**Background**

Suppliers of survey equipment want an aircraft to sell under their own service contracts. They fit a mapping camera to it and train the customer. The customers map quarries, forests and power lines where there is no runway. The product is a battery-powered fixed-wing survey drone that takes off and lands vertically.

**Goals**

- Carry 1.5 kg of payload for 2.8 hours, at a take-off mass of 13 kg at most.
- Hover fully laden for two minutes per flight, with thrust of at least 1.3 times the weight.
- Stall at no more than 20 m/s, so that the change to wing-borne flight is short.
- Let one person rig it with two hand tools, without plugging in any wing or tail wiring by hand.

**Constraints**

- Volume: 100 aircraft a year.
- Size: span up to 2.8 m; no packed piece longer than 1.65 m.
- Camera: 450 g, body 78 x 96 x 48 mm, lens 56 mm across and 28 mm long, looking straight down. It has two 1/4-20 threads 50 mm apart. Its lens must be guarded during landing.
- Supply: 44.4 V nominal, charged on the buyers' 6-cell chargers. The controls must stay powered if any one battery fails.
- Heading error from the aircraft's own currents: 2 degrees at most.
- Loads: 3.8 g in flight; landings on rough grass with some sideways drift.
- Weather: light rain, and parking in full sun at 40 °C.
- Cost: the structure, without drives, batteries and electronics, should cost under 3,500 euros.
- Maker: a small-series equipment builder. It has no lay-up room or laminating staff, and can spend 20,000 euros on tooling.

# The design

**Two minutes up, hours along**

I start with power. At 13 kg, each of four 406 mm rotors must lift 32 N. The ideal power is 32^1.5 / √(2 × 1.225 × 0.1295) = 320 W, or about 490 W at the shaft with a figure of merit of 0.65. Cruise at 19 m/s with a lift-to-drag ratio of 13 and a propeller efficiency of 0.7 needs only some 270 W for the whole aircraft. Hover takes seven times as much.

Tilting the rotors forward would save a motor, but those propellers would then work far from their best point for hours. A tail-sitter would hold 0.6 m² of wing broadside to the wind: about 28 N of side force at 8 m/s. So I choose four fixed lift rotors and a separate pusher. The lift drives are dead weight in cruise, at 271 g each with propeller and controller.

The batteries divide the same way. Two 6-cell 25 Ah packs in series feed the pusher, and two 5.3 Ah packs, which can give high current, feed the lift motors. Both rails are 44.4 V. Their plugs differ, so no pack fits the wrong rail. The regulator board takes power from both rails through fuses and diodes, so either pair keeps the controls alive.

All four packs lie in the nose, where their 6.1 kg balances the pusher. The centre of mass should fall 10 to 14 mm behind the middle of the rotors, to be confirmed on the scales.

**A wing that packs**

A one-piece wing of 2,480 mm can't meet the 1.65 m packing limit, so each wing slides off at a root 100 mm from the centre line. The area is 0.6 m².

I can't laminate, and injection moulds for skins this long would exceed the tooling money. Sintering needs no tools, but our chamber is too short even for a whole aileron, which I splice beside its horn. So the large skins are thermoformed ASA: 1.4 mm for the two fuselage halves and 0.8 mm for the four wing skins. Smaller shaped parts are sintered PA12. The plain ribs, bulkheads and trays are 3 mm plywood, laser-cut; the root and boom ribs, which hold fittings, are sintered too.

Thin ASA needs help against buckling, so each wing has 16 strips of the same plastic, halved into the ribs. Bending goes into bought carbon tubes, which cost less than purpose-made spars. The main joiner is 19.9 mm outside and 16 mm inside. At 15.2 kg, the mass I arrive at below, and 3.8 g, one wing lifts about 254 N at 518 mm from its root. That is 132 N m, and 132,000 × 9.95 / 4,481 = 293 MPa in the joiner where it crosses the root gap. The wing's own weight relieves this, but the tube needs a proof test.

Only the boom rib is bonded to the tubes. The other ribs on them have at least 0.3 mm of play, so the plastic skins can lengthen in the sun.

**Rotors beside the wing**

The rotors stand at 397 mm to each side and 395 mm fore and aft. The rear disc then begins 192 mm aft, just at the trailing edge. Each pair sits on a boom around a 32 mm carbon tube running from pod to pod. Carrying the tail on the booms would make them long and tie the tail to them, so an upright V-tail sits on the fuselage. It needs two surfaces and two servos.

The boom hangs under a level seat on the wing. Thrust and landing loads press it upward, and two M4 screws hold it. If the front rotor pulls alone, the rear screw holds 57 × 357 / 133 = 153 N. A landing with drift is harder on them: 75 N sideways at a foot, 272 mm below the seat, pries over the seat's edge, 18 mm from the screws. That pulls 75 × 272 / 18 = 1,133 N, or some 570 N on each if they share it evenly. Their inserts' hold in the PA12 saddle has to be proved at that load. A 3 mm phenolic plate carries each motor and is screwed into inserts in the pod, so no glue joins plate to pod.

At 15.2 kg a rotor gives 37 N in hover. That takes about 620 W, or 0.79 N m at 7,500 rpm, against the motor's lasting 0.9. Full thrust of 57 N at 9,300 rpm needs about 1.2 N m of a 1.4 peak. The pusher needs some 340 W in cruise: 0.54 N m at an assumed 6,000 rpm, of 1.5 available. It drives directly, on a turned aluminium firewall in the tail cone.

An aileron at 25 m/s and full travel, with a hinge coefficient of 0.3, needs 0.3 × 383 × 0.029 × 0.058 = 0.19 N m. The servo gives 0.3 continuously and 0.9 at stall. The ruddervators are smaller and use the same servo.

Two legs and the ventral fin make three feet, and the pusher's propeller sets their length. A 75 N side load at a foot, 199 mm below the joint, bends the leg's 34 x 9 mm tenon to about 37 MPa, before counting the carbon rod inside it. Sintered PA12 breaks at some 48. The 0.6 mm fillet at the tenon's root can push the peak past that without the rod's help, so the rod's share has to be worked out before release.

**Currents and the compass**

A 160 A supply pair 16 mm apart gives about 50 µT at 100 mm, which would swamp a level earth field of some 20 µT. The fuselage is therefore no place for the compass. I put it in the outer left wing, 1,062 mm from the centre line. The nearest heavy direct-current leads are two 40 A pairs 12 mm apart, over 780 mm away: 0.3 µT, or under 1 degree.

All wiring runs inside, except two antenna whiskers under the tail. Lift power crosses each root in a blind-mate plug to two controllers, bonded to a finned aluminium plate under the wing. Three phase wires then go through the boom to each motor. At every joint at least one half of the plug floats 0.5 mm in silicone, and the halves mate as the parts go home.

**Camera and closing up**

The camera plate stands on four rubber dampers. These rest on two bars hung 25 mm under the avionics tray, so the weight presses the rubber instead of pulling it. The camera looks through a glass window in the belly door, and a magnetic cap covers the window when no survey is flown; on a survey flight the glass itself guards the lens, at landing too.

The plywood frame is built and wired in the open, laid in one fuselage half and closed with the other. Each wing frame is bonded into its lower skin before the upper skin goes on. The packs lift out through a nose hatch, the pusher's controller comes out with its plate on the spine, and the lift motors' screws are reached through the pods' lower openings.

**What the plastic costs in the air**

Mass is **missed**: I estimate 15.2 kg laden against 13, because formed and sintered plastic is heavier than a laminate. Endurance is **missed** with it. The cruise packs hold 1,110 Wh. With 80% used and about 400 W in cruise at 21 m/s, that gives 2.2 hours against 2.8. To reach 13 kg, 2.2 kg must leave the structure: the fuselage halves, wing skins and booms weigh only about 2 kg together, so an outside shop would have to laminate the whole airframe, and whether that saves enough, and what the moulds and the laminated parts cost, has to be worked out. The model that follows still has the formed and sintered plastic. At 13 kg, cruise would draw about 400 × 270 / 340 = 318 W, which stretches the endurance to about 2.8 hours, with nothing to spare: the cruise power has to be measured in flight.

- **Payload:** the mount is to be tested with 1.5 kg at 3.8 g. The camera's threads fit, and the window guards its lens.
- **Thrust:** met on paper, 4 × 57 / 149 = 1.5 times the weight, against 1.3.
- **Hover:** met on paper. After 20% reserve and 42 Wh for the regulators, 146 Wh at 2.9 kW lasts 3 minutes, against 2.
- **Stall:** met on paper at 17.3 m/s against 20, with a lift coefficient of 1.35.
- **Span and packing:** met, at 2,480 of 2,800 mm; the longest piece is the fuselage at about 1,473 of 1,650 mm.
- **Rigging:** two hexagon keys are enough for the eight screws that hold wings, tail panels and booms, and the wiring mates by itself. Whether one person can hold a boom up while starting its screws is to be tested.
- **Supply:** met; all packs are 6-cell, and either pair feeds the controls.
- **Heading:** met on paper, at about 1 degree from currents, of the 2 allowed. The wing's bending in flight may add up to 2 degrees, which the satellite track has to correct.
- **3.8 g and rough landings:** to be tested on the first article, above all the wing skins, belly door frame, legs and the boom screws' inserts. The belly door stiffens its opening and must stay on in flight.
- **Rain and sun:** to be tested. The cooling slots are open, though those in the belly face down.
- **Cost and tooling:** not costed. Formed skins, stock tubes and tool-free small parts serve it, but the structure has to be priced at 100 aircraft a year against 3,500 euros, above all its sintered parts, and the forming moulds against 20,000.

One weakness remains on the ground: the pusher's controller has no sensor to park the blades level, so one may stop upright. With feet 50 mm shorter its tip would clear the floor by 222 − 216 = 6 mm and strike rough ground at landing. The longer legs and fin leave 56 mm. A stone or tussock higher than that can still break a blade, so the landing spot has to be cleared, and landings on rough grass must show whether 56 mm is enough. If it isn't, the pusher needs a position sensor and a controller that parks its blades level.

The pusher may run only in the air. The autopilot holds its throttle at zero from arming until 10 m above take-off, and again through the whole vertical descent and after touchdown until disarming. Nobody should fly this aircraft until that lock has been tried with the pusher's propeller taken off.

design.py (build123d, millimetres) builds the pieces and their assembly, and ends with product, the parts list, where each made piece names the folder of its shop programs. Its other words: joins: how the copies of a body hold; flexible: thin and springy; cables: drawn only; order: each copy with the way it comes from, and how far; show: about six seconds of the product at work; carries: the load of its use; yearly: how many are made in a year; spec: the ratings, loads, sizes and flows of such a product; tools: tool points with their payload; balances: it walks, flies, swims or balances. Part 1 of 4:

FILE: design.py
import functools
import math
from bisect import bisect
from typing import NamedTuple

from build123d import *

# x runs to the left wing tip, y aft and z up, from a point 50 above the floor, under the middle of the four lift rotors; ON_FEET lifts the finished aircraft by as much.


class Foil(NamedTuple):
    """An aerofoil section across X: leading edge, chord, thickness and camber (shares of the chord), half its depth at nose and trailing edge;
    on a curled and swept tip, its rise and how much the slants stretch it in z and y."""
    x: float
    le: float
    chord: float
    thick: float
    camber: float = 0
    nose: float = 0
    land: float = 0.7
    rise: float = 0
    stretch: float = 1
    skew: float = 1


BOND = 0.1  # glue line
SEAM = 0.4  # gap round hatches and covers
SLIP = 0.3  # play of sintered sockets on tubes, tenons and tongues
PLY = 3  # aircraft plywood
FLOAT = 0.5  # silicone in which a blind-mate connector gives

# Fuselage: y, half width, top, bottom
NOSE_Y, TAIL_Y, THRUST_Z = -459, 826, 222
HULL = [(NOSE_Y, 0, 146, 146), (-448, 29, 175, 116), (-430, 44, 195, 101), (-390, 61, 221, 86), (-320, 78, 249, 75), (-220, 90, 271, 70), (-100, 95, 282, 70), (20, 95, 282, 76),
        (140, 91, 274, 89), (260, 83, 261, 108), (380, 71, 250, 132), (500, 56, 244, 156), (620, 41, 242, 177), (740, 30, 244, 191), (TAIL_Y, 25, THRUST_Z + 25, THRUST_Z - 25)]
FULLNESS = 2.3  # of the sections; 2 is an ellipse
SHELL, HATCH_WALL, LEDGE_WALL = 1.4, 1.4, 1.3
HALF_SEAM = 0.08  # half of the glue line between the halves
LINING = -SHELL - BOND  # where bonded frames meet the shell
NOSE_CUT, BLUNT = -455, 0.8  # the nose ends in a sintered cap with a blunt rim
EDGE_LAND = 0.9  # a sintered edge that would run out to nothing on the shell ends in a land
NOSE_SPIGOT = 9
LEDGE, LEDGE_LAP, HATCH_R = 5, 8, 12
BATTERY_HATCH = [(-325, 330), (-325, 198), (-104, 240), (-62, 268), (-62, 330)]  # from the side
BELLY_DOOR = [(-162, 36), (152, 36), (152, 150), (-90, 150)]  # from the side
AVIONICS_HATCH = [(-32, 330), (-32, 271), (330, 242), (330, 330)]  # from the side
CONTROLLER_BAY = [(354, 330), (354, 244), (478, 237), (478, 330)]  # from the side
GRILLE = [(436, 100), (516, 100), (516, 166), (436, 151)]  # from the side; the belly's vents lie in a sintered inlay
OPENINGS = {"battery": BATTERY_HATCH, "avionics": AVIONICS_HATCH, "belly": BELLY_DOOR, "controller": CONTROLLER_BAY, "grille": GRILLE}
SEAM_STRIP_W, BROW_END = 22, -335  # the strips that lap the seam of the halves
HATCH_SCREWS = {"battery": (-313, -74), "avionics": (-19, 317), "belly": (-124, 140)}
HATCH_FLOAT = 1.6  # the screw holes are slotted
NOTCH, NOTCH_AT = (24, 7), {"battery": (-200, 222), "belly": (110, 150)}  # for a fingernail, in the right flank
HATCH_BOSS, HATCH_SEAT, HATCH_POST = 7, 4.5, 13  # two depths under the skin, and the diameter of the posts
PORT_D, WINDOW, WINDOW_Z, PORT_TOP = 50, (55, 2), 87, 89  # the camera's port in the belly door
CAP_D, CAP_Z, MAGNET, MAGNET_R = 74, 85.5, (5, 2), 32  # its flush cap
VENT, VENT_PITCH, SPINE_HOLE = (18, 4.5), 11, 9
BELLY_VENTS, SIDE_VENTS = (476, 12, 5), (667, 204, 4)  # y and x or z of the middle, slots in a row
PITOT_Z, PITOT_D, PITOT_OUT = 146, 6, 100
ROD_ANTENNA_Y, ROD_ANTENNA = 18, (10, 45, 196, 12, 8)  # foot, lean, length, diameters
HELIX_Y, HELIX_Z, HELIX_D, HELIX_H = 508, 258, 27, 64
STUB_Y, STUB_Z, STUB_ANTENNA = 24, 186, (8, 90, 39, 9, 7)
SMA_D, SMA_HOLE, SMA_L, SMA_NUT, SMA_TAIL, SMA_GRIP = 6.35, 6.5, 11, 2, 6, 6.5  # SMA bulkhead, 1/4-36; an antenna seats on the jack's end, clear of the nut
SMA_WALL, SMA_HEXAGON = 2, (8, 2)  # a pocket under the wall holds the jack's hexagon

# Frames and trays
NOSE_FRAME_Y, FRONT_FRAME_Y, REAR_FRAME_Y, AFT_FRAME_Y = -339, -48.5, 176, 401.5
PACK_FLOOR, DECK_Z, DECK_HALF = 108, 186, 55
DECK_TABS, TAB, SLOT_PLAY = (20, 230, 350), 24, 0.2
PACK_TAB_X, LONGERON_TAB_Z = 26, 198
GIRDER_H, GIRDER_END, GIRDER_TENON, GIRDER_TABS = 20, 11, 5, (-318, -196)
CRUISE_PACK, LIFT_PACK = (65, 200, 90), (48, 145, 45)
CRUISE_PACK_Y, LIFT_PACK_Y, PACK_GAP = -196, -194, 1
STRAP_Y, STRAP_W, STRAP_T = (-238, -152), 20, 1.2


class Plug(NamedTuple):
    """A battery connector: its body, the pitch and diameter of its contacts, its flange and the pitch of its screws, and where its sockets sit."""
    body: tuple
    poles: float
    contact: float
    flange: float
    screws: float
    x: float
    z: float


CRUISE_PLUG, LIFT_PLUG, FLANGE_T = Plug((21, 10, 20), 11, 4.5, 40, 32, 21, 246), Plug((34, 16, 20), 16, 8, 50, 43, 29.5, 224), 5  # XT90 and QS8, so that no pack fits the other rail

# Boards and avionics
BOARD, BOARD_T, BOARD_HOLES, CARRIER_H, PEG_X = (80, 64), 1.6, (70, 54), 8.4, 35
CRUISE_BOARD_Y, LIFT_BOARD_Y, REGULATOR_Y = 10, 82, 268
BOARD_Z = DECK_Z + CARRIER_H
INPUT_Y, CRUISE_INPUT_X, LIFT_INPUT_X = -26, (-26, 26), (-12, 24)  # plus and minus
OUTPUT_X, PUSHER_OUTPUT_Y, LIFT_OUTPUT_Y = 33, (15, 6), (-14.1, -6.9, 6.9, 14.1)  # XT60 poles are 7.2 apart
AUX_PLUG, SENSE_PLUG = (8, 26), (-12, 26)
REGULATOR_IN, REGULATOR_OUT = {"cruise": (25, -26), "lift": (-25, -26)}, {"5 V": (-22, 26), "7.4 V": (0, 26), "12 V": (22, 26)}
AUTOPILOT, AUTOPILOT_Y = (50, 82, 16), 178
MODULE, MODULE_X, MODULE_Y = (36, 60, 14), 22, 350  # satellite receiver and data radio
RECEIVER, RECEIVER_AT = (26, 44, 12), (-40, 195)
AIRSPEED, AIRSPEED_Z, HOSE_Z = (24, 30, 10), 146, 176
PUSHER_ESC, PUSHER_ESC_Y, PUSHER_ESC_HOLES = (46, 80, 22), 416, (36, 60)
SPINE_PLATE, SPINE_PLATE_HOLES, SPINE_FINS, SPINE_PLATE_SUNK = (54, 104), (40, 94), (5, 4), 2  # fins: count and height
PAD_T = 3
AIRSPEED_Y = NOSE_FRAME_Y + PLY / 2 + PAD_T + AIRSPEED[2] / 2  # on the back of the nose bulkhead
SWITCH_Y, SWITCH_D, BUZZER_Y, BUZZER, SOUND_HOLE, FLANK_Z = -10, 8, 24, (16, 8), 5, 179  # in the right flank
CAMERA, CAMERA_Y, LENS = (78, 96, 48), 50, (56, 28)
DAMPERS, DAMPER_H, DAMPER_NECK, DAMPER_LIP = (98, 84), 14, 7, 2
CAMERA_PLATE_T, CAMERA_SCREWS, CAMERA_SCREW_L, TRIPOD, TRIPOD_DEPTH = 3, 50, 7.9, 6.35, 5.5  # 1/4-20 tripod thread, ISO 1222
HANGERS, HANGER_L, BAR_W = (DAMPERS[0], 116), 25, 16  # the dampers stand on two bars, which hang under the tray
PORT_X, PORT_Y = 46, (150, 300)  # cable slots in the tray

# Wing, in its own frame: the chord plane is z = 0 and the spar lies at y = 0
WING_Z, INCIDENCE = 236, 2
SKIN, NOSE_LAND, LAND = 0.8, 1.05, 0.85  # a land is the skin and half its glue line
LIP, LIP_BLEND = 2, 0.3  # a bonded seam along the leading edge, which filler fairs into the nose
ROOT_X, CURL_X, CURL_R = 100, 1140, 148
WING = (Foil(ROOT_X, -85, 293, 0.12, 0.02, NOSE_LAND, LAND), Foil(CURL_X, -42, 195, 0.12, 0.02, NOSE_LAND, LAND))
WING_TIP = [(1155, -40, 192, 0.12), (1175, -32, 183, 0.12), (1195, -15, 164, 0.11), (1212, 10, 137, 0.095), (1225, 43, 102, 0.075), (1234, 81, 63, 0.05), (1240, 119, 24, 0.02)]  # x, leading edge, chord, thickness
ROOT_FLARE = [(50, 6), (68, 2.2), (84, 0.5), (ROOT_X - 0.2, 0)]  # x, growth
SPAR, REAR_SPAR = (0, 4), (120, 3.5)  # y, z
SLEEVE_D, JOINER_D, REAR_SLEEVE_D, REAR_JOINER_D, TUBE_PLAY = 22, 20, 12, 10, 0.1
SLEEVE_L, JOINER_L, OUTER_SPAR_L, REAR_SLEEVE_L = 450, 900, 550, 305
SLEEVE_X, END_PLAY, PITCH_PLAY = ROOT_X + 1, PAD_T, 1.2  # the joiners end on foam buffers, and the rear sleeve's mouth gives fore and aft
OUTER_SPAR_X, REAR_JOINER_L = JOINER_L / 2 + END_PLAY, 2 * (SLEEVE_X + REAR_SLEEVE_L - END_PLAY)
AILERON_X, AILERON_HINGE, AILERON_ROD_X, AILERON_RANGE = (623, 1121), (116.5, 102), 744, 20
AILERON_SPLICE = 10  # an aileron is spliced beside its horn to fit the sintering chamber
RIB_X = (215, 510, AILERON_X[0] - 1.7, 810, 965, AILERON_X[1] + 1.7)
ROOT_RIB_W, BOOM_RIB_W, RIB_RIM = 14, 42, 1.5
STRINGER, RUN_OUT = (1.5, 8), (15, 2)  # thickness and depth; length and least depth of the tapered ends
LOCK_Y, LOCK, LOCK_OUT, LOCK_SCREW_X, LOCK_ROOF = 30, (37, 14, 4), 15, -10, 3.5
ROOT_PLUG, BOOM_PLUG, TAIL_PLUG = (40, 12, 12), (34, 12, 16), (14, 6, 10)
ROOT_PINS, BOOM_PINS, TAIL_PINS, PIN_L = (-15, -6, 6, 15), (-13, -8, -3, 3, 8, 13), (-3, 0, 3), 5
COOLER_AT, COOLER, COOLER_T, COOLER_HOLES = (305, 55), (84, 82), 2, (74, 72)
COOLER_FINS, FIN_W, FIN_PITCH = (11, 3), 1.5, 5.5  # count and height
LIFT_ESC, LIFT_ESC_Y = (60, 30, 11), 16

# The compass lies in a well in the outer left wing, under a flush cover in the upper skin; heights count from the well's floor
COMPASS, COMPASS_WELL, COMPASS_WELL_AT = (24, 30, 10), 48, (1050, 12, -2.5)  # the well's length leaves room for the plug
COMPASS_COVER, COMPASS_RIM, COMPASS_SEAT = (70, 38), 1.2, 16
COMPASS_SCREWS, COMPASS_HEAD, COMPASS_POST = 58, 19, (9, 8)
COMPASS_WAY, COMPASS_PINS = (9, 6), sum(ROOT_PINS[:2]) / 2  # its lead leaves the well at the floor, and has four contacts in the root plug

# Control surfaces and their servos; a bay's frame has X along the hinge and Z into the panel
HINGE_GAP, STRIP_W, STRIP_T, END_GAP, FLAP_WALL, FLAP_SPAR = 0.6, 15, 0.5, 1.5, 0.9, 1.2
HINGE_DEPTH = SKIN + BOND + STRIP_T / 2
BAY_AHEAD, COVER, COVER_T, COVER_X, COVER_HOLES = 58, 52, 1.5, -17, 44
SERVO, SERVO_X, SERVO_AXIS, SERVO_EARS, EAR_T = (31, 30, 10), -20, (8, 7), 18, 2
ARM, HORN_T, HORN_FOOT = 16, 1.5, (10, 24, 5)  # arm and horn are equal: a parallelogram
CLEVIS_L, PUSHROD_L, CLEVIS_PIN = 16, 30, 1.5

# Booms; a lift rotor gives 37 N at 7,500 rpm in hover with the full payload, and 57 N at 9,300 rpm
BOOM_X, ROTOR_Y, BOOM_Z, BOOM_D, BOOM_TUBE_D = 397, 395, 203, 34, 32
POD_R, POD_H, POD_NECK, POD_OPENING, POD_WELL, POD_WALL = 39, 18, 78, 35, 61, 1.4
MOTOR_PLATE_D, MOTOR_PLATE_T, PLATE_SCREW_R, MOTOR_Z = 54, 3, 22.5, 198
SADDLE = [(-160, 17, 220, 203), (-135, 17.2, 220.5, 203), (-110, 18, 224, 204.5), (-88, 20.5, 233, 210), (-65, 23.5, 238, 218), (-30, 25, 238, 222), (20, 25, 238, 222), (70, 25, 238, 222),
          (115, 24.5, 236, 221), (150, 22.5, 233, 215), (175, 20, 229, 209), (197, 17.7, 223, 204), (216, 17, 220, 203)]  # y, half width, top, height of the widest line
SADDLE_WALL, SADDLE_ROOM, DECK_Y, TUBE_SHORT = 1.4, (-95, 172), (-42, 109), 48
SADDLE_SAG = 0.1  # the belly drops by this share of the flanks' swell
BOOM_TUBE_L, TUBE_NOTCH, TUBE_SLOT, DOWEL, DOWEL_Y = 2 * (ROTOR_Y - TUBE_SHORT) - 1, (4, 6), (14, 36), (3, 6), 10  # notches clock the pods, and a dowel the tube
HARDPOINT_Y, BOOM_PLUG_Y, SEAT_Z, SEAT_W, SEAT_Y = (-28, 95), 42, 222.5, 36, (-38, 105)  # the seat is level
SPIGOT, KEY, KEY_AT, BOOM_INSERT = (11, 6), (6, 8), (11, 72), (5.6, 8.1)  # the key stands outboard, so that a boom fits only its own wing
HARDPOINT_D, HARDPOINT_L, HARDPOINT_FLANGE, HARDPOINT_BORE = 8, 12, (11, 2), 5
LEG, LEG_ROOT, LEG_CANT = (Foil(5, -135, 91, 0.17), Foil(249, -77, 47, 0.17)), 54, 3  # X runs down from the boom's axis
LEG_FLARE = [(5, 0.3), (16, 0.3), (27, 0.235), (40, 0.205), (LEG_ROOT, LEG[0].thick)]  # x, thickness of the socket
TENON, TENON_R, TENON_Y, TENON_ROOT = (36, 34, 9), 4, -95, 0.6
LEG_SCREW, LEG_SPAR, LEG_SPAR_Y, LEG_SPAR_RAKE = (27, -86, 9), (6, 125), -105, 13
STRINGERS = {  # from x, to x, and their shares of the chord under the upper skin and on the lower one
    "Inner stringer": (ROOT_X + ROOT_RIB_W, BOOM_X - BOOM_RIB_W / 2, [0.11 + 0.112 * k for k in range(7)], (0.22, 0.67)),
    "Short stringer": (ROOT_X + ROOT_RIB_W, 256, (), (0.45,)),
    "Outer stringer": (BOOM_X + BOOM_RIB_W / 2, 990, (0.15, 0.33, 0.47, 0.61), (0.33, 0.65))}
FOOT = (58, 10, 4)

# Tail; a panel's X runs out from the centre line
TAIL_Z, DIHEDRAL, TAIL_ROOT = 213, 31, 58
TAIL = (Foil(TAIL_ROOT, 590, 207, 0.105), Foil(324, 698, 135, 0.105))
TAIL_TIP = [(337, 708, 127, 0.10), (352, 723, 114, 0.095), (365, 741, 98, 0.085), (374, 762, 78, 0.07), (380, 790, 51, 0.055), (383, 820, 22, 0.04)]
TAIL_FLARE = [(18, 4), (32, 1.4), (45, 0.3), (TAIL_ROOT - 0.2, 0)]
RUDDERVATOR_X, RUDDERVATOR_HINGE, RUDDERVATOR_ROD_X, RUDDERVATOR_RANGE = (65, 322), (750, 791), 126, 25
TAIL_RIBS, TAIL_WALL, TIP_WALL = (150, 210, 268), 1, 1.4
TAIL_LOCK_Y, TAIL_SPAR_Y, TAIL_PLUG_Y, TAIL_PIN_Y = 636, 662, 696, 728
TAIL_SPAR_D, TAIL_SPAR_L, TAIL_PIN_D, TAIL_PIN_L, TAIL_SPAR_X = 8, 180, 6, 72, 6
TAIL_PORT_D, TAIL_PIN_Z = 8.5, 2  # the pin lies off the chord plane, so that a panel fits only its own stub
TAIL_FRAME_Y = 645
FIN_TOP, FLOOR_Z = 210, -50  # the floor lies 56 under the pusher's tip
FIN = [Foil(0, 588, 209, 0.086), Foil(75, 636, 168, 0.088), Foil(149, 683, 129, 0.092), Foil(205, 719, 98, 0.098), Foil(236, 742, 78, 0.105), Foil(FIN_TOP - FLOOR_Z - FOOT[2], 765, 57, 0.125)]
FIN_SPAR_Y, FIN_SPAR_L = 752, 150
FIREWALL_D, FIREWALL_T, SPIGOT_D, SPIGOT_L, FIREWALL_SCREW, FIREWALL_FLAT = 52, 3, 40, 10, 5, 23
LEAD_HOLE_D, LEAD_HOLE_R, SHAFT_HOLE_D, FIREWALL_FLOOR = 12, 13, 10, 2


class Motor(NamedTuple):
    """An outrunner: diameter, height of bell, cap and propeller seat, base, stator, shaft, bearing, bolt circle, thread and radius of the vents."""
    d: float
    bell: float
    cap: float
    seat: float
    base: float
    stator: tuple
    shaft: float
    bearing: tuple
    circle: float
    thread: float
    vent: float


LIFT_MOTOR = Motor(56, 28, 32, 42, 6, (50, 15), 5, (13, 4), 25, 3, 17)  # four M3 on a 25 circle, 695 bearings
PUSHER_MOTOR = Motor(52, 51, 55, 62, 6, (41, 30), 6, (15, 5), 30, 4, 14)  # four M4 on a 30 circle, 696 bearings
LIFT_PROP = dict(d=406, pitch=137, chord=38, hub=(24, 8), bore=4, cone=4)  # 16 x 5.4 inches
PUSHER_PROP = dict(d=432, pitch=254, chord=34, hub=(28, 12), bore=6, cone=0)  # 17 x 10 inches
BLADE = [(0.12, 0.50, 4.6), (0.2, 0.72, 4.2), (0.32, 0.94, 3.8), (0.45, 1, 3.3), (0.6, 0.91, 2.7), (0.75, 0.73, 2.1), (0.88, 0.54, 1.6), (0.96, 0.39, 1.2), (1, 0.24, 0.9)]  # radius, chord, thickness
PROP_SCREWS, PROP_SEAT_D, PROP_PLATE_T, STUD_L = 12, 20, 2, 23
ROTORS = {"front left": (1, -1, -38), "front right": (-1, -1, 5), "rear left": (1, 1, -75), "rear right": (-1, 1, 51)}  # side, end, angle of the blades
PUSHER_ANGLE = 40

LOW = (Align.CENTER, Align.CENTER, Align.MIN)
HIGH = (Align.CENTER, Align.CENTER, Align.MAX)


# ---------------------------------------------------------------- lines of the fuselage, pods and aerofoils

def fair(knots, values):
    """The natural cubic spline through values, as a function."""
    n, h = len(knots), [b - a for a, b in zip(knots, knots[1:])]
    bend = [0.0] * n
    for _ in range(60):
        for i in range(1, n - 1):
            kink = (values[i + 1] - values[i]) / h[i] - (values[i] - values[i - 1]) / h[i - 1]
            bend[i] = (6 * kink - h[i - 1] * bend[i - 1] - h[i] * bend[i + 1]) / (2 * (h[i - 1] + h[i]))

    def curve(u):
        i = min(max(bisect(knots, u) - 1, 0), n - 2)
        t = (u - knots[i]) / h[i]
        return values[i] * (1 - t) + values[i + 1] * t - h[i] ** 2 * t * (1 - t) * (bend[i] * (2 - t) + bend[i + 1] * (1 + t)) / 6
    return curve


HULL_LINES = [fair([math.sqrt(row[0] - NOSE_Y) for row in HULL], [row[k] for row in HULL]) for k in (1, 2, 3)]


def hull_row(y, grow=0.0):
    """Half width, top and bottom of the fuselage at y, grow outside its skin."""
    turns = [math.radians(a) for a in range(-88, 89, 4)]
    pick = max if grow > 0 else min
    return [way * pick(way * line(math.sqrt(max(y + grow * math.sin(a) - NOSE_Y, 0))) + grow * math.cos(a) for a in turns) for line, way in zip(HULL_LINES, (1, 1, -1))]


def ring(y, half, top, bottom, mid=None, fullness=FULLNESS):
    """A full oval across Y."""
    mid = (top + bottom) / 2 if mid is None else mid
    points = []
    for k in range(24):
        c, s = -math.cos(k * math.pi / 12), math.sin(k * math.pi / 12)
        r = (abs(c) ** fullness + abs(s) ** fullness) ** (-1 / fullness)
        points.append(Vector(half * r * c, y, mid + r * s * (top - mid if s > 0 else mid - bottom)))
    return Wire([Edge.make_spline(points, periodic=True, parameters=list(range(25)))])


@functools.cache
def hull(grow=0.0):
    """The fuselage as one solid, a little longer than its shell."""
    stations = [NOSE_Y - grow + 0.4 + (TAIL_Y + 14 - NOSE_Y) * (k / 34) ** 2 for k in range(35)]
    return Solid.make_loft([ring(y, *hull_row(y, grow)) for y in stations])


def slab(x=(-2000, 2000), y=(-2000, 2000), z=(-600, 600)):
    return Solid.make_box(x[1] - x[0], y[1] - y[0], z[1] - z[0], Plane((x[0], y[0], z[0])))


def about(middle, width):
    return middle - width / 2, middle + width / 2


def rod(d, start, end):
    way = Vector(end) - Vector(start)
    return Solid.make_cylinder(d / 2, way.length, Plane(start, z_dir=way))


def at(panel, x):
    """The section of a straight panel at x."""
    root, tip = panel
    t = (x - root.x) / (tip.x - root.x)
    return Foil(*(a + (b - a) * t for a, b in zip(root, tip)))


def height(f, y, side):
    """The upper (1) or lower (-1) surface of a four-digit NACA section."""
    s = min(max((y - f.le) / f.chord, 0), 1)
    half = 5 * f.thick * (0.2969 * math.sqrt(s) - 0.126 * s - 0.3516 * s ** 2 + 0.2843 * s ** 3 - 0.1036 * s ** 4)
    mean = f.camber * (1 - ((s - 0.4) / (0.4 if s < 0.4 else 0.6)) ** 2)
    return f.rise + f.stretch * (f.chord * (mean + side * half) + side * (f.nose + (f.land - f.nose) * s))


def surface(f, side, front=None, rear=None, wall=0.0, count=16):
    """One surface of a section from front to rear, wall under the skin."""
    a, b = (math.sqrt((y - f.le) / f.chord) for y in (f.le if front is None else front, f.le + f.chord if rear is None else rear))
    points = []
    for k in range(count + 1):
        y = f.le + f.chord * (a + (b - a) * k / count) ** 2
        lean = math.hypot(1, (height(f, y + 0.1, side) - height(f, y, side)) / 0.1)
        points.append(Vector(f.x, y, height(f, y, side) - side * wall * lean))
    return Edge.make_spline(points, parameters=list(range(count + 1)))


def closed(*parts):
    """A wire through edges and points in turn, with straight lines between them."""
    ends = [(p @ 0, p @ 1) if isinstance(p, Edge) else (Vector(p), Vector(p)) for p in parts]
    edges = []
    for part, (_, end), (start, _) in zip(parts, ends, ends[1:] + ends[:1]):
        edges += [part] if isinstance(part, Edge) else []
        edges += [Edge.make_line(end, start)] if (end - start).length > 1e-6 else []
    return Wire(edges)


def outline(f, front=None, rear=None, wall=0.0):
    return closed(surface(f, 1, front, rear, wall), surface(f, -1, front, rear, wall).reversed())


def core(panel, x0, x1, front, rear, wall):
    """The room inside a panel from x0 to x1, between two shares of the chord."""
    ends = [at(panel, x) for x in (x0, x1)]
    return Solid.make_loft([outline(f, f.le + front * f.chord, f.le + rear * f.chord, wall) for f in ends], ruled=True)


def grown(f, grow):
    return f._replace(le=f.le - 2 * grow, chord=f.chord + 4 * grow, thick=f.thick + 1.2 * grow / f.chord, land=f.land + 0.5 * grow)


def inside(f):
    """The inner face of the wing skins."""
    back = 0.8 * SKIN
    chord = f.chord - back - SKIN / 2
    return f._replace(le=f.le + back, chord=chord, thick=f.thick * f.chord / chord, camber=f.camber * f.chord / chord, nose=f.nose - SKIN, land=f.land - SKIN)


WING_ROOM = tuple(inside(f) for f in WING)


def wing_tip():
    """The sections of the tip, which curls up on an arc."""
    lines = [fair(range(len(WING_TIP) + 1), column) for column in zip(WING[1][:4], *WING_TIP)]
    sections = [WING[1]]
    for k in range(1, 2 * len(WING_TIP) + 1):
        x, le, chord, thick = (line(k / 2) for line in lines)
        turn, skew = math.asin((x - CURL_X) / CURL_R), min(math.hypot(1, (le - lines[1](k / 2 - 0.01)) / (x - lines[0](k / 2 - 0.01))), 4.5)
        back = LIP * (skew - 1)
        sections.append(Foil(x, le + back, chord - back, thick, thick / 6, NOSE_LAND, LAND, CURL_R * (1 - math.cos(turn)), 1 / math.cos(turn), skew))
    return sections


# ---------------------------------------------------------------- places

def pair(place, flip="X"):
    """A place on the left, and its mirror image for a piece that is symmetric across its own flip axis (or mirrored across X)."""
    plane = Plane(place)
    origin, x, z = (Vector(-v.X, v.Y, v.Z) for v in (plane.origin, plane.x_dir, plane.z_dir))
    return [place, Plane(origin, x * (-1 if flip == "X" else 1), z * (-1 if flip == "Z" else 1)).location]


def point(place, x=0, y=0, z=0):
    return (place * Pos(x, y, z)).position


def grid(size):
    return [(i * size[0] / 2, j * size[1] / 2) for j in (-1, 1) for i in (-1, 1)]


def tangent_frame(panel, origin, x_dir, depth=0.0):
    """A frame on a panel's lower surface: X along x_dir, Y aft, Z into the panel."""
    aft = Vector(-x_dir.Y, x_dir.X, 0).normalized()
    spots = [origin + aft * d for d in (-8, 0, 8)]
    front, middle, rear = (Vector(p.X, p.Y, height(at(panel, p.X), p.Y, -1)) for p in spots)
    return Plane(middle + Vector(0, 0, depth), x_dir, x_dir.cross(rear - front)).location


class Control(NamedTuple):
    """A hinged surface of a panel: its span, the y of the hinge at both ends, the x of the horn and its travel."""
    panel: tuple
    span: tuple
    line: tuple
    horn_x: float
    travel: float

    def hinge_at(self, x):
        y = self.line[0] + (self.line[1] - self.line[0]) * (x - self.span[0]) / (self.span[1] - self.span[0])
        return Vector(x, y, height(at(self.panel, x), y, -1))

    @property
    def axis(self):
        return (self.hinge_at(self.span[1]) - self.hinge_at(self.span[0])).normalized()

    @property
    def hinge(self):
        return tangent_frame(self.panel, self.hinge_at(self.horn_x), self.axis, HINGE_DEPTH)

    @property
    def bay(self):
        return tangent_frame(self.panel, point(self.hinge, y=-BAY_AHEAD), self.axis)

    @property
    def linkage(self):
        """A frame on the servo's shaft whose Y points at the hinge."""
        shaft = point(self.bay, 0, *SERVO_AXIS)
        return Plane(shaft, self.axis, self.axis.cross(self.hinge.position - shaft)).location

    @property
    def reach(self):
        return (self.hinge.position - self.linkage.position).length

    def along(self, x):
        return (x - self.horn_x) / self.axis.X


AILERON = Control(WING, AILERON_X, AILERON_HINGE, AILERON_ROD_X, AILERON_RANGE)
RUDDERVATOR = Control(TAIL, RUDDERVATOR_X, RUDDERVATOR_HINGE, RUDDERVATOR_ROD_X, RUDDERVATOR_RANGE)

ON_FEET = Pos(0, 0, -FLOOR_Z)  # stands the aircraft on the floor, at z = 0
ON_WING = Pos(0, 0, WING_Z) * Rot(-INCIDENCE, 0, 0)
ON_TAIL = Pos(0, 0, TAIL_Z) * Rot(0, -DIHEDRAL, 0)
ON_FIN = Pos(0, 0, FIN_TOP) * Rot(0, 90, 0)
ON_LEG = Pos(BOOM_X, 0, BOOM_Z) * Rot(0, 90 + LEG_CANT, 0)
ON_PUSHER = Plane((0, TAIL_Y, THRUST_Z), (1, 0, 0), (0, 1, 0)).location
ON_COOLER = tangent_frame(WING, Vector(*COOLER_AT), Vector(1, 0, 0))
ON_SPINE = Plane((0, PUSHER_ESC_Y, hull_row(PUSHER_ESC_Y)[1] - SPINE_PLATE_SUNK), (-1, 0, 0), (0, hull_row(PUSHER_ESC_Y + 0.5)[1] - hull_row(PUSHER_ESC_Y - 0.5)[1], -1)).location
ON_SEAT = Pos(BOOM_X, 0, SEAT_Z)
SEAT_IN_WING = ON_WING.inverse() * ON_SEAT
WELL_IN_WING = Pos(*COMPASS_WELL_AT) * Rot(INCIDENCE, 0, 0)  # level, like the autopilot
ON_WELL = ON_WING * WELL_IN_WING
ALONG_X = Plane.YZ.location  # a flat piece or a tube whose own Z lies along x
ALONG_Y = Plane.XZ.location  # a flat piece that stands across the fuselage
FLIP = Rot(180, 0, 0)
WING_LOCK = Pos(ROOT_X, LOCK_Y, SPAR[1])
TAIL_LOCK = Pos(TAIL_ROOT, TAIL_LOCK_Y, 0)
ROOT_JOINT = Pos(ROOT_X - BOND, LIFT_BOARD_Y, REAR_SPAR[1]) * ALONG_X
TAIL_JOINT = Pos(TAIL_ROOT - BOND, TAIL_PLUG_Y, 0) * ALONG_X
BOOM_JOINT = SEAT_IN_WING * Pos(0, BOOM_PLUG_Y) * Rot(180, 0, 90)
ON_LEG_SPAR = Pos(LEG_ROOT - TENON[0], LEG_SPAR_Y) * Rot(0, 0, LEG_SPAR_RAKE) * ALONG_X
TAIL_RODS = (((TAIL_SPAR_Y, 0), TAIL_SPAR_D, TAIL_SPAR_L), ((TAIL_PIN_Y, TAIL_PIN_Z), TAIL_PIN_D, TAIL_PIN_L))


def hatch_screws(name):
    """A frame on the skin at each screw of a hatch: Z points out, and Y to the nearer end."""
    belly = name == "belly"
    return [Plane((0, y, hull_row(y)[2 if belly else 1]), (end * (-1 if belly else 1), 0, 0), (0, 0, -1 if belly else 1)).location for y, end in zip(HATCH_SCREWS[name], (-1, 1))]


def flank_x(y, z, grow=0.0):
    half, top, bottom = hull_row(y, grow)
    return half * max(1 - abs((2 * z - top - bottom) / (top - bottom)) ** FULLNESS, 0) ** (1 / FULLNESS)


def flank(y, z):
    """A frame on the left side of the fuselage: X points aft and Z out."""
    spot, aft, above = (Vector(flank_x(y + a, z + b), y + a, z + b) for a, b in ((0, 0), (0.1, 0), (0, 0.1)))
    return Plane(spot, aft - spot, (aft - spot).cross(above - spot)).location


ROD_ANTENNA_AT = Pos(0, ROD_ANTENNA_Y, round(hull_row(ROD_ANTENNA_Y)[1]) + 1)
STUB_AT, SWITCH_AT, BUZZER_AT = flank(STUB_Y, STUB_Z), pair(flank(SWITCH_Y, FLANK_Z))[1], pair(flank(BUZZER_Y, FLANK_Z))[1]


# ---------------------------------------------------------------- fuselage

def hatch_outline(name, grow=0.0):
    """A hatch or an inlay from the side."""
    with BuildSketch() as shape:
        Polygon(*OPENINGS[name], align=None)
        fillet(shape.vertices(), HATCH_R)
        if grow:
            offset(amount=grow)
    return shape.face()


def hatch_zone(name, grow=0.0):
    return Solid.extrude(Plane.YZ.offset(-120) * hatch_outline(name, grow), (240, 0, 0))


def vents(y, across, count):
    """A row of slots that stand across the fuselage's length, which is the sketch's X."""
    with BuildSketch() as slots:
        with Locations((y, across)), GridLocations(VENT_PITCH, 0, count, 1):
            SlotOverall(*VENT, rotation=90)
    return slots.sketch


def wing_ports(play):
    """The ways through the fuselage's side for both sleeves and the wing's wires, as y and z."""
    with BuildSketch() as ports:
        for spar, d in ((SPAR, SLEEVE_D), (REAR_SPAR, REAR_SLEEVE_D)):
            with Locations(tuple(point(ON_WING, 0, *spar))[1:]):
                Circle((d + play) / 2)
        with Locations(tuple(point(ON_WING * ROOT_JOINT))[1:]):
            RectangleRounded(ROOT_PLUG[0], ROOT_PLUG[1], 3.5)
    return ports.sketch


def shell_holes():
    """The holes that both halves have, on the left: a point outside, the way in, diameter and depth."""
    holes = [(point(ON_TAIL, 46, *spot), Vector(-1, 0, 0).rotate(Axis.Y, -DIHEDRAL), TAIL_PORT_D, 24) for spot in ((TAIL_PLUG_Y, 0), *(spot for spot, _, _ in TAIL_RODS))]
    holes += [(Vector(0, FIN_SPAR_Y, hull_row(FIN_SPAR_Y)[2] - 3), Vector(0, 0, 1), SPINE_HOLE, 10), (Vector(0, HELIX_Y, hull_row(HELIX_Y)[1] + 3), Vector(0, 0, -1), SPINE_HOLE, 10)]
    return holes + [(Vector(30, TAIL_Y - FIREWALL_SCREW, THRUST_Z), Vector(-1, 0, 0), 6.5, 10)]


def fitting_holes(side):
    fittings = [(STUB_AT, SMA_HOLE)] if side > 0 else [(SWITCH_AT, SWITCH_D + 2 * BOND), (BUZZER_AT, SOUND_HOLE)]
    return [(point(place, z=3), place.position - point(place, z=1), d, 8) for place, d in fittings]


def drilled(piece, holes):
    with BuildPart() as part:
        add(piece)
        add([rod(d, start, start + way * depth) for start, way, d, depth in holes], mode=Mode.SUBTRACT)
    return part.part


@functools.cache
def shell_half():
    ports, slots = wing_ports(4 * BOND), vents(*SIDE_VENTS)
    with BuildPart() as half:
        add(hull() & slab((HALF_SEAM, 200), (NOSE_CUT, TAIL_Y - BOND)))
        add(hull(-SHELL), mode=Mode.SUBTRACT)
        add([hatch_zone(name) for name in OPENINGS], mode=Mode.SUBTRACT)
        extrude(Plane.YZ * ports, 120, dir=(1, 0, 0), mode=Mode.SUBTRACT)
        extrude(Plane.YZ * slots, 120, dir=(1, 0, 0), mode=Mode.SUBTRACT)
    return drilled(half.part, shell_holes())


def make_fuselage_shell_left():
    return drilled(shell_half(), fitting_holes(1))


def make_fuselage_shell_right():
    return drilled(mirror(shell_half(), Plane.YZ), fitting_holes(-1))


def hatch(name, *bosses):
    places = hatch_screws(name)
    posts = [place * rod(HATCH_POST, (0, 0, -HATCH_BOSS), (0, 0, 5)) for place in places]
    with BuildPart() as lid:
        add(hull() & hatch_zone(name, -SEAM))
        add(hull(-HATCH_WALL).cut(*posts, *bosses), mode=Mode.SUBTRACT)
        if name in NOTCH_AT:
            with BuildSketch(Plane.YZ), Locations(NOTCH_AT[name]):
                SlotOverall(*NOTCH)
            extrude(amount=-120, mode=Mode.SUBTRACT)
        for d, depth in ((6.4, HATCH_SEAT), (3.4, HATCH_BOSS)):
            with BuildSketch(*(Plane(place).offset(-depth) for place in places)):
                SlotCenterToCenter(HATCH_FLOAT, d, rotation=90)
            extrude(amount=12, mode=Mode.SUBTRACT)
    return lid.part


def make_battery_hatch():
    return hatch("battery")


CAP_MAGNETS = [(0, CAMERA_Y + end * MAGNET_R, CAP_Z) for end in (-1, 1)]


def over_port(d, low, high):
    return rod(d, (0, CAMERA_Y, low), (0, CAMERA_Y, high))


def make_belly_door():
    """It stays on in flight; the camera looks through its window."""
    door = hatch("belly", over_port(CAP_D + 4, 0, PORT_TOP))
    with BuildPart() as part:
        add(door)
        add([over_port(CAP_D + 2 * SEAM, 0, CAP_Z), over_port(PORT_D, 0, PORT_TOP), over_port(WINDOW[0] + 4 * BOND, WINDOW_Z - BOND, PORT_TOP)], mode=Mode.SUBTRACT)
        with Locations(*CAP_MAGNETS):
            Cylinder(MAGNET[0] / 2 + BOND, 2 * MAGNET[1], mode=Mode.SUBTRACT)
    return part.part


def make_port_cap():
    """Guards the window, and is pulled off for a survey."""
    with BuildPart() as cap:
        add(hull() & over_port(CAP_D, 0, CAP_Z))
        add(hull(-HATCH_WALL) & over_port(2 * MAGNET_R - MAGNET[0] - 3, 0, PORT_TOP), mode=Mode.SUBTRACT)
        with Locations(*CAP_MAGNETS):
            Cylinder(MAGNET[0] / 2 + BOND, 2 * MAGNET[1], mode=Mode.SUBTRACT)
        with Locations((CAP_D / 2 + 3, CAMERA_Y, CAP_Z)):
            Cylinder(6, 20, mode=Mode.SUBTRACT)  # for a fingernail
    return cap.part


def jack_pocket():
    """The seat of an SMA jack under a face at z = 0."""
    with BuildPart() as pocket:
        with BuildSketch(Plane.XY.offset(-SMA_WALL)):
            RegularPolygon((SMA_HEXAGON[0] + SLIP) / 2, 6, major_radius=False)
        extrude(amount=-SMA_HEXAGON[1] - 1)
        Cylinder(SMA_HOLE / 2, 2 * SMA_WALL + 2)
    return pocket.part


def make_avionics_hatch():
    lid, pocket = hatch("avionics", ROD_ANTENNA_AT * rod(16, (0, 0, -SMA_WALL - SMA_HEXAGON[1]), (0, 0, 5))), jack_pocket()
    with BuildPart() as part:
        add(lid)
        with Locations(ROD_ANTENNA_AT):
            Cylinder(7.5, 3, align=HIGH)  # flat seat for the antenna
            add(pocket, mode=Mode.SUBTRACT)
    return part.part


def hatch_throat(name, grow, layer, short=0.1):
    """An opening from above, as it lies on one layer of the skin, closed straight across where it comes so short of the seam; it blunts an edge that the side cut leaves at a flat angle."""
    edge = hatch_outline(name, grow).outer_wire().positions([k / 400 for k in range(400)])
    half = sorted(((flank_x(p.X, p.Y, layer), p.X) for p in edge if hull_row(p.X, layer)[2] + short < p.Y < hull_row(p.X, layer)[1] - short), key=lambda p: p[1])
    with BuildSketch() as throat:
        with BuildLine():
            Spline(*half)
            mirror(about=Plane.YZ)
            for x, y in (half[0], half[-1]):
                Line((x, y), (-x, y))
        make_face()
    return Solid.extrude(throat.face(), (0, 0, 400))


def hatch_frame(name):
    """A ledge that laps both halves inside an opening, with a lug at each end."""
    places = hatch_screws(name)
    lugs = [place * slab(about(0, HATCH_POST), (-HATCH_POST / 2, 18), (-HATCH_BOSS - 7, -HATCH_BOSS)) for place in places]
    roots = [place * slab(about(0, HATCH_POST), (8, 18), (-HATCH_BOSS - 1, 10)) for place in places]
    with BuildPart() as frame:
        add(hull(LINING) & hatch_zone(name, LEDGE_LAP))
        add(hull(LINING - LEDGE_WALL).cut(*lugs, *roots), mode=Mode.SUBTRACT)
        add(hatch_zone(name, -LEDGE).cut(*lugs, *roots), mode=Mode.SUBTRACT)
        if name == "avionics":
            add(hatch_throat(name, BLUNT - LEDGE, LINING - LEDGE_WALL, short=1).cut(*lugs, *roots), mode=Mode.SUBTRACT)
        with Locations(*places), Locations((0, 0, -HATCH_BOSS)):
            Cylinder(2, 20, mode=Mode.SUBTRACT)  # for a heat-set insert
    return frame.part


def make_battery_hatch_frame():
    return hatch_frame("battery")


def make_avionics_hatch_frame():
    return hatch_frame("avionics")


def make_belly_door_frame():
    return hatch_frame("belly")


def seam_zone(front, rear, side):
    """Along the top (1) or the bottom (-1) seam of the halves."""
    middle = sum(hull_row((front + rear) / 2)[1:]) / 2
    return slab(about(0, SEAM_STRIP_W), (front, rear), (middle, 600) if side > 0 else (0, middle))


def seam_strip(front, rear, side):
    """Laps both halves inside their seam."""
    with BuildPart() as strip:
        add(hull(LINING) & seam_zone(front, rear, side))
        add(hull(LINING - LEDGE_WALL), mode=Mode.SUBTRACT)
    return strip.part


def make_brow_strip():
    return seam_strip(NOSE_CUT + 10, BROW_END, 1)


def make_chin_strip():
    return seam_strip(NOSE_CUT + 10, BELLY_DOOR[0][0] - LEDGE_LAP - 1, -1)


def make_belly_strip():
    return seam_strip(REAR_FRAME_Y + PLY, AFT_FRAME_Y - PLY, -1)


def inlay(name, front, side, *bosses):
    """Fills an opening flush, laps both halves round it, and runs on along their seam to the tail frame; its edges end in a land, which the adhesive fairs in."""
    lap = hatch_throat(name, LEDGE, LINING) & hatch_zone(name, LEDGE_LAP)
    with BuildPart() as piece:
        add(hull(LINING) & (lap + seam_zone(front, TAIL_FRAME_Y - 9, side)))
        add(hull() & hatch_zone(name, -BOND) & hatch_throat(name, -BOND, -EDGE_LAND))
        add(hull(LINING - LEDGE_WALL).cut(*bosses) if bosses else hull(LINING - LEDGE_WALL), mode=Mode.SUBTRACT)
    return piece.part


def make_vent_grille():
    grille, slots = inlay("grille", AFT_FRAME_Y + PLY, -1), Rot(0, 0, 90) * vents(*BELLY_VENTS)
    with BuildPart() as part:
        add(grille)
        for row in (slots, slots.mirror(Plane.YZ)):
            extrude(row, THRUST_Z, dir=(0, 0, 1), mode=Mode.SUBTRACT)
    return part.part


def make_controller_bay():
    """The seat of the spine plate, through which the pusher's controller lifts out."""
    posts = [ON_SPINE * rod(8, (x, y, 0), (x, y, COOLER_T + 6)) for x, y in grid(SPINE_PLATE_HOLES)]
    bay = inlay("controller", PUSHER_ESC_Y, 1, ON_SPINE * slab(about(0, SPINE_PLATE[0] + 4), about(0, SPINE_PLATE[1] + 4), (-9, COOLER_T + 2)), *posts)
    with BuildPart() as part:
        add(bay)
        with BuildSketch(Plane(ON_SPINE).offset(COOLER_T)):
            RectangleRounded(SPINE_PLATE[0] + 2 * SEAM, SPINE_PLATE[1] + 2 * SEAM, 3 + SEAM)
        extrude(amount=-12, mode=Mode.SUBTRACT)
        with BuildSketch(Plane(ON_SPINE)):
            RectangleRounded(PUSHER_ESC[0] + 2, PUSHER_ESC[1] + 4, 3)
            RectangleRounded(SPINE_PLATE_HOLES[0] - 10, SPINE_PLATE[1] - 6, 3)  # for its leads
            with GridLocations(*SPINE_PLATE_HOLES, 2, 2):
                Circle(2)  # for a heat-set insert
        extrude(amount=12, mode=Mode.SUBTRACT)
        with Locations((0, HELIX_Y, hull_row(HELIX_Y)[1])):
            Cylinder(SPINE_HOLE / 2, 12, mode=Mode.SUBTRACT)
    return part.part


def make_nose_cap():
    dome = [ring(y - BLUNT, *hull_row(y)) for y in (NOSE_Y + 0.3, NOSE_Y + 1.1, NOSE_Y + 2.3, NOSE_CUT - 1.5 * BOND)]
    spigot = [ring(NOSE_CUT + y, *hull_row(NOSE_CUT + y, LINING)) for y in (-0.5, 1, 3, 5.5, NOSE_SPIGOT - EDGE_LAND)]
    with BuildPart() as cap:
        for sections, land in ((dome, BLUNT), (spigot, EDGE_LAND)):
            add(Solid.make_loft(sections))
            extrude(Face(sections[-1]), land, dir=(0, 1, 0))
        with Locations(Pos(0, NOSE_CUT + NOSE_SPIGOT, PITOT_Z) * ALONG_Y):
            Cylinder(17, 10, mode=Mode.SUBTRACT)
            Cylinder(6, 16)
            Cylinder((PITOT_D + BOND) / 2, 60, mode=Mode.SUBTRACT)
    return cap.part


def frame_outline(y, grow=LINING):
    """What fits in the shell at y over a sheet's thickness, as x and z."""
    front, rear = hull_row(y - PLY / 2, grow), hull_row(y + PLY / 2, grow)
    return Plane.XZ.to_local_coords(Face(ring(0, min(front[0], rear[0]), min(front[1], rear[1]), max(front[2], rear[2]))))


def flat(shape, thickness):
    """A flat piece that lies about z = 0."""
    with BuildPart() as sheet:
        extrude(shape.moved(Pos(0, 0, -thickness / 2)), thickness, dir=(0, 0, 1))
    return sheet.part


PACK_TABS = [(side * PACK_TAB_X, PACK_FLOOR - PLY / 2) for side in (-1, 1)]
GIRDER_TENONS = [(x, PACK_FLOOR - PLY - GIRDER_TENON / 2) for x, _ in PACK_TABS]

LONGERON_TABS = [(side * (DECK_HALF + PLY / 2), LONGERON_TAB_Z) for side in (-1, 1)]
LONGERON_TAB = 12


def make_nose_bulkhead():
    edge, clear = frame_outline(NOSE_FRAME_Y), frame_outline(NOSE_FRAME_Y, LINING - LEDGE_WALL - BOND)
    with BuildSketch() as plate:
        add(edge)
        add(Face.make_rect(SEAM_STRIP_W + 2, 600) - clear, mode=Mode.SUBTRACT)  # for the seam strips
        with Locations(*PACK_TABS):
            Rectangle(TAB + SLOT_PLAY, PLY + SLOT_PLAY, mode=Mode.SUBTRACT)
        with Locations(*GIRDER_TENONS):
            Rectangle(PLY + SLOT_PLAY, GIRDER_TENON + SLOT_PLAY, mode=Mode.SUBTRACT)
        with Locations((-40, 155), (40, 155)):
            RectangleRounded(36, 60, 14, mode=Mode.SUBTRACT)
        with Locations((0, 210)):
            SlotOverall(70, 32, mode=Mode.SUBTRACT)
        with Locations((0, HOSE_Z)):
            SlotOverall(16, 10, mode=Mode.SUBTRACT)  # for the pitot's hoses
    return flat(plate.sketch, PLY)


def make_front_bulkhead():
    edge, clear = frame_outline(FRONT_FRAME_Y), frame_outline(FRONT_FRAME_Y, LINING - LEDGE_WALL - BOND)
    door = Face.make_rect(300, 200).moved(Pos(0, BELLY_DOOR[2][1] + LEDGE_LAP + 2 - 100)) - clear
    with BuildSketch() as plate:
        add(edge)
        add(door, mode=Mode.SUBTRACT)
        with Locations((0, PACK_FLOOR - 14)):
            Rectangle(200, 40, align=(Align.CENTER, Align.MAX), mode=Mode.SUBTRACT)
        with Locations(*PACK_TABS):
            Rectangle(TAB + SLOT_PLAY, PLY + SLOT_PLAY, mode=Mode.SUBTRACT)
        with Locations(*GIRDER_TENONS):
            Rectangle(PLY + SLOT_PLAY, GIRDER_TENON + SLOT_PLAY, mode=Mode.SUBTRACT)
        with Locations(*LONGERON_TABS):
            Rectangle(PLY + SLOT_PLAY, LONGERON_TAB + SLOT_PLAY, mode=Mode.SUBTRACT)
        for plug in (CRUISE_PLUG, LIFT_PLUG):
            with Locations((-plug.x, plug.z), (plug.x, plug.z)):
                Rectangle(plug.body[0] + SLIP, plug.body[1] + SLIP, mode=Mode.SUBTRACT)
                with GridLocations(plug.screws, 0, 2, 1):
                    Circle(1.7, mode=Mode.SUBTRACT)
        with Locations((0, 148)):
            RectangleRounded(124, 56, 18, mode=Mode.SUBTRACT)
    return flat(plate.sketch, PLY)


def make_rear_bulkhead():
    edge = frame_outline(REAR_FRAME_Y)
    with BuildSketch() as plate:
        add(edge)
        with Locations((0, DECK_Z - PLY - 6)):
            Rectangle(2 * (DECK_HALF + PLY) + SLOT_PLAY, 200, align=(Align.CENTER, Align.MIN), mode=Mode.SUBTRACT)
        with Locations((0, 238)):
            Rectangle(200, 60, align=(Align.CENTER, Align.MIN), mode=Mode.SUBTRACT)
        with Locations((0, 142)):
            RectangleRounded(112, 48, 22, mode=Mode.SUBTRACT)
    return flat(plate.sketch, PLY)


def make_aft_bulkhead():
    edge = frame_outline(AFT_FRAME_Y)
    with BuildSketch() as plate:
        add(edge)
        with Locations(*LONGERON_TABS):
            Rectangle(PLY + SLOT_PLAY, LONGERON_TAB + SLOT_PLAY, mode=Mode.SUBTRACT)
        with Locations((0, 192)):
            RectangleRounded(94, 84, 30, mode=Mode.SUBTRACT)
        with Locations((0, 226)):
            Rectangle(200, 60, align=(Align.CENTER, Align.MIN), mode=Mode.SUBTRACT)  # the controller bay closes the ring
    return flat(plate.sketch, PLY)


def make_longeron():
    front, rear, foot = FRONT_FRAME_Y + PLY / 2, AFT_FRAME_Y - PLY / 2, DECK_Z - PLY - 6
    ports = wing_ports(2 * BOND)
    with BuildSketch() as plate:
        Polygon((front, foot), (rear, foot), (rear, 208), (200, 228), (135, 247), (15, 257), (front, 257), align=None)
        with Locations((front - PLY / 2, LONGERON_TAB_Z), (rear + PLY / 2, LONGERON_TAB_Z)):
            Rectangle(PLY, LONGERON_TAB)
        add(ports, mode=Mode.SUBTRACT)
        with Locations(*((y, DECK_Z - PLY / 2) for y in DECK_TABS)):
            Rectangle(TAB + SLOT_PLAY, PLY + SLOT_PLAY, mode=Mode.SUBTRACT)
        with Locations((40, 212), (152, 208), (222, 205)):
            SlotOverall(44, 22, mode=Mode.SUBTRACT)
    return flat(plate.sketch, PLY)


def make_avionics_tray():
    front, rear = FRONT_FRAME_Y + PLY / 2, AFT_FRAME_Y - PLY / 2
    with BuildSketch() as plate:
        with Locations((0, (front + rear) / 2)):
            Rectangle(2 * DECK_HALF, rear - front)
        with Locations(*((0, y) for y in DECK_TABS)):
            Rectangle(2 * (DECK_HALF + PLY), TAB)
        with Locations((0, CRUISE_BOARD_Y), (0, LIFT_BOARD_Y), (0, REGULATOR_Y)):
            with Locations((-PEG_X, 0), (PEG_X, 0)):
                Circle(2.1, mode=Mode.SUBTRACT)
            RectangleRounded(54, 44, 8, mode=Mode.SUBTRACT)
        with Locations((0, CAMERA_Y)), GridLocations(*HANGERS, 2, 2):
            Circle(1.7, mode=Mode.SUBTRACT)
        with Locations(*((side * PORT_X, y) for side in (-1, 1) for y in PORT_Y)):
            SlotOverall(36, 11, rotation=90, mode=Mode.SUBTRACT)
    return flat(plate.sketch, PLY)


PACK_STOPS = [CRUISE_PACK_Y + end * (CRUISE_PACK[1] + PLY + 1) / 2 for end in (-1, 1)]
PACK_HALF = CRUISE_PACK[0] + PACK_GAP / 2


def make_battery_tray():
    front, rear = NOSE_FRAME_Y + PLY / 2, FRONT_FRAME_Y - PLY / 2
    with BuildSketch() as plate:
        Polygon((50, front), (PACK_HALF, -240), (PACK_HALF, rear), (-PACK_HALF, rear), (-PACK_HALF, -240), (-50, front), align=None)
        with Locations(*((x, y) for x, _ in PACK_TABS for y in (NOSE_FRAME_Y, FRONT_FRAME_Y))):
            Rectangle(TAB, PLY)
        with Locations(*((x, y) for x, _ in PACK_TABS for y in PACK_STOPS)):
            Rectangle(TAB + SLOT_PLAY, PLY + SLOT_PLAY, mode=Mode.SUBTRACT)
        with Locations(*((x, y) for x, _ in PACK_TABS for y in GIRDER_TABS)):
            Rectangle(PLY + SLOT_PLAY, TAB + SLOT_PLAY, mode=Mode.SUBTRACT)
        with Locations((0, CRUISE_PACK_Y)), GridLocations(0, 88, 1, 2):
            RectangleRounded(34, 72, 12, mode=Mode.SUBTRACT)
        with Locations((0, AIRSPEED_Y)):
            Circle(4, mode=Mode.SUBTRACT)  # for the airspeed lead
    return flat(plate.sketch, PLY)


def make_tray_girder():
    """Carries the packs from bulkhead to bulkhead, on a tenon in each; the straps pass through its notches."""
    front, rear, top = NOSE_FRAME_Y + PLY / 2, FRONT_FRAME_Y - PLY / 2, PACK_FLOOR - PLY
    with BuildSketch() as plate:
        Polygon((front, top), (front, top - GIRDER_END), (front + 40, top - GIRDER_H), (rear - 25, top - GIRDER_H), (rear, top - GIRDER_END), (rear, top), align=None)
        with Locations(*((y, top - GIRDER_TENON / 2) for y in (NOSE_FRAME_Y, FRONT_FRAME_Y))):
            Rectangle(PLY, GIRDER_TENON)
        with Locations(*((y, top + PLY / 2) for y in GIRDER_TABS)):
            Rectangle(TAB, PLY)
        with Locations(*((y, top) for y in STRAP_Y)):
            SlotOverall(STRAP_W + 6, 4, mode=Mode.SUBTRACT)
    return flat(plate.sketch, PLY)


def make_pack_stop():
    with BuildSketch() as plate:
        with Locations((0, PACK_FLOOR)):
            Rectangle(96, 10, align=(Align.CENTER, Align.MIN))
        fillet(plate.vertices().group_by(Axis.Y)[-1], 4)
        with Locations(*PACK_TABS):
            Rectangle(TAB, PLY)
    return flat(plate.sketch, PLY)


def lock_pocket():
    """The slot for a lock tongue in a fairing, with the way for its screw."""
    with BuildPart() as pocket:
        with Locations((-LOCK_OUT / 2, 0, -SLIP / 2)):
            Box(LOCK_OUT + 2 * SLIP, LOCK[1] + 2 * SLIP, LOCK[2] + 2 * BOND + SLIP)
        with Locations((LOCK_SCREW_X, 0)):
            Cylinder(1.7, 2 * LOCK[2] + 4)
        with Locations((LOCK_SCREW_X, 0, LOCK[2] / 2 + LOCK_ROOF)):
            Cylinder(3.2, 30, align=LOW)
    return pocket.part


def lock_slot():
    """Where a lock tongue is potted in a panel's root."""
    return slab((-1, LOCK[0] - LOCK_OUT), about(0, LOCK[1] + 2 * BOND), about(0, LOCK[2] + 2 * BOND))


def plug_pocket(size, way):
    """The seat of one half of a connector, which floats in it, with a window behind it for the wires."""
    width, high, deep = size
    return [slab(about(0, width + 2 * FLOAT), about(0, high + 2 * FLOAT), sorted((-way, way * deep))), slab(about(0, width - 3), about(0, high - 2), sorted((0, way * (deep + 24))))]


def fairing_toe():
    """From above, the strip in which the root fairing's upper skin would run out to nothing on the fuselage."""
    flare, toe = fair(*zip(*ROOT_FLARE)), []
    for y in range(round(WING[0].le) + 5, round(WING[0].le + WING[0].chord) + 10, 6):
        x = ROOT_FLARE[1][0]
        for _ in range(8):
            spot = point(ON_WING, x, y, height(grown(at(WING, x), flare(x)), y, 1) - EDGE_LAND)
            x = flank_x(spot.Y, spot.Z, BOND)
        toe.append((x, y))
    with BuildSketch() as strip:
        with BuildLine():
            Spline(*toe)
            Polyline(toe[-1], (0, toe[-1][1]), (0, WING[0].le - 20), (toe[0][0], WING[0].le - 20), toe[0])
        make_face()
    return strip.face()


@functools.cache
def make_root_fairing_left():
    """The wing's stub on the fuselage, in the wing's frame."""
    sections, toe = [grown(at(WING, x), grow) for x, grow in ROOT_FLARE], fairing_toe()
    bosses = [rod(d + 4, (0, *spar), (ROOT_X, *spar)) for spar, d in ((SPAR, SLEEVE_D), (REAR_SPAR, REAR_SLEEVE_D))]
    bosses += [slab((0, ROOT_X), about(LOCK_Y, LOCK[1] + 4), (SPAR[1] - 8, 50)), slab((ROOT_X - 15, ROOT_X), about(LIFT_BOARD_Y, ROOT_PLUG[0] + 4), about(REAR_SPAR[1], ROOT_PLUG[1] + 4))]
    with BuildPart() as fairing:
        add(Solid.make_loft([outline(f) for f in sections]))
        add(core(WING, 40, ROOT_X - 1.8, 0.02, 0.92, 1.4).cut(*bosses), mode=Mode.SUBTRACT)
        add(ON_WING.inverse() * hull(BOND), mode=Mode.SUBTRACT)
        extrude(toe, 40, both=True, mode=Mode.SUBTRACT)  # leaves a land, which the adhesive fairs in
        add([rod(d + 2 * BOND, (0, *spar), (ROOT_X, *spar)) for spar, d in ((SPAR, SLEEVE_D), (REAR_SPAR, REAR_SLEEVE_D))], mode=Mode.SUBTRACT)
        add([WING_LOCK * lock_pocket(), *(ROOT_JOINT * pocket for pocket in plug_pocket(ROOT_PLUG, -1))], mode=Mode.SUBTRACT)
    return fairing.part


def make_root_fairing_right():
    return mirror(make_root_fairing_left(), Plane.YZ)


@functools.cache
def make_tail_stub_left():
    """A tail panel's stub on the fuselage, in the panel's frame."""
    bosses = [rod(d + 4, (0, *spot), (TAIL_ROOT, *spot)) for spot, d, _ in TAIL_RODS]
    bosses += [slab((0, TAIL_ROOT), about(TAIL_LOCK_Y, LOCK[1] + 4), (-7.5, 50)), slab((TAIL_ROOT - 13, TAIL_ROOT), about(TAIL_PLUG_Y, TAIL_PLUG[0] + 4), about(0, TAIL_PLUG[1] + 4))]
    with BuildPart() as stub:
        add(Solid.make_loft([outline(grown(at(TAIL, x), grow)) for x, grow in TAIL_FLARE]))
        add(core(TAIL, 10, TAIL_ROOT - 1.8, 0.03, 0.9, 1.3).cut(*bosses), mode=Mode.SUBTRACT)
        add(ON_TAIL.inverse() * hull(BOND), mode=Mode.SUBTRACT)
        add([rod(d + 2 * BOND, (0, *spot), (TAIL_ROOT, *spot)) for spot, d, _ in TAIL_RODS], mode=Mode.SUBTRACT)
        add([TAIL_LOCK * lock_pocket(), *(TAIL_JOINT * pocket for pocket in plug_pocket(TAIL_PLUG, -1))], mode=Mode.SUBTRACT)
    return stub.part


def make_tail_stub_right():
    return mirror(make_tail_stub_left(), Plane.YZ)


def make_tail_frame():
    """The lining of the tail cone, with sockets for the tail spars, the fin spar and the firewall."""
    sides = pair(ON_TAIL)
    sockets = [place * rod(d + 4, (way * (TAIL_SPAR_X - 10), *spot), (way * 60, *spot)) for place, way in zip(sides, (1, -1)) for spot, d, _ in TAIL_RODS]
    bores = [place * rod(d + 2 * BOND, (way * (TAIL_SPAR_X - 0.5), *spot), (way * 60, *spot)) for place, way in zip(sides, (1, -1)) for spot, d, _ in TAIL_RODS]
    web = slab(y=about(TAIL_PIN_Y, 2), z=(0, TAIL_Z + 3))
    solid = [*sockets, web, rod(TAIL_SPAR_D + 5, (0, FIN_SPAR_Y, 150), (0, FIN_SPAR_Y, FIN_TOP + 2)), slab(y=(TAIL_Y - SPIGOT_L - 2, TAIL_Y + 5))]
    vent_y, vent_z, rows = SIDE_VENTS
    with BuildPart() as frame:
        add(hull(LINING) & slab(y=(TAIL_FRAME_Y - 8, TAIL_Y)))
        add(hull(LINING - LEDGE_WALL).cut(*solid), mode=Mode.SUBTRACT)
        add([*bores, rod(TAIL_SPAR_D + 2 * BOND, (0, FIN_SPAR_Y, 150), (0, FIN_SPAR_Y, FIN_TOP))], mode=Mode.SUBTRACT)
        add(slab(y=about(vent_y, rows * VENT_PITCH), z=about(vent_z, VENT[0] + 3)).cut(slab(x=(-18, 18))), mode=Mode.SUBTRACT)
        add([place * rod(TAIL_PORT_D, (way * 15, TAIL_PLUG_Y, 0), (way * 60, TAIL_PLUG_Y, 0)) for place, way in zip(sides, (1, -1))], mode=Mode.SUBTRACT)
        with Locations(ON_PUSHER):
            Cylinder(SPIGOT_D / 2 + BOND, 2 * SPIGOT_L + 6, mode=Mode.SUBTRACT)
        with Locations(*pair(Pos(FIREWALL_FLAT, TAIL_Y - FIREWALL_SCREW, THRUST_Z) * ALONG_X)):
            Cylinder(3.3, 10, align=LOW, mode=Mode.SUBTRACT)
            Cylinder(1.7, 10, mode=Mode.SUBTRACT)
    return frame.part
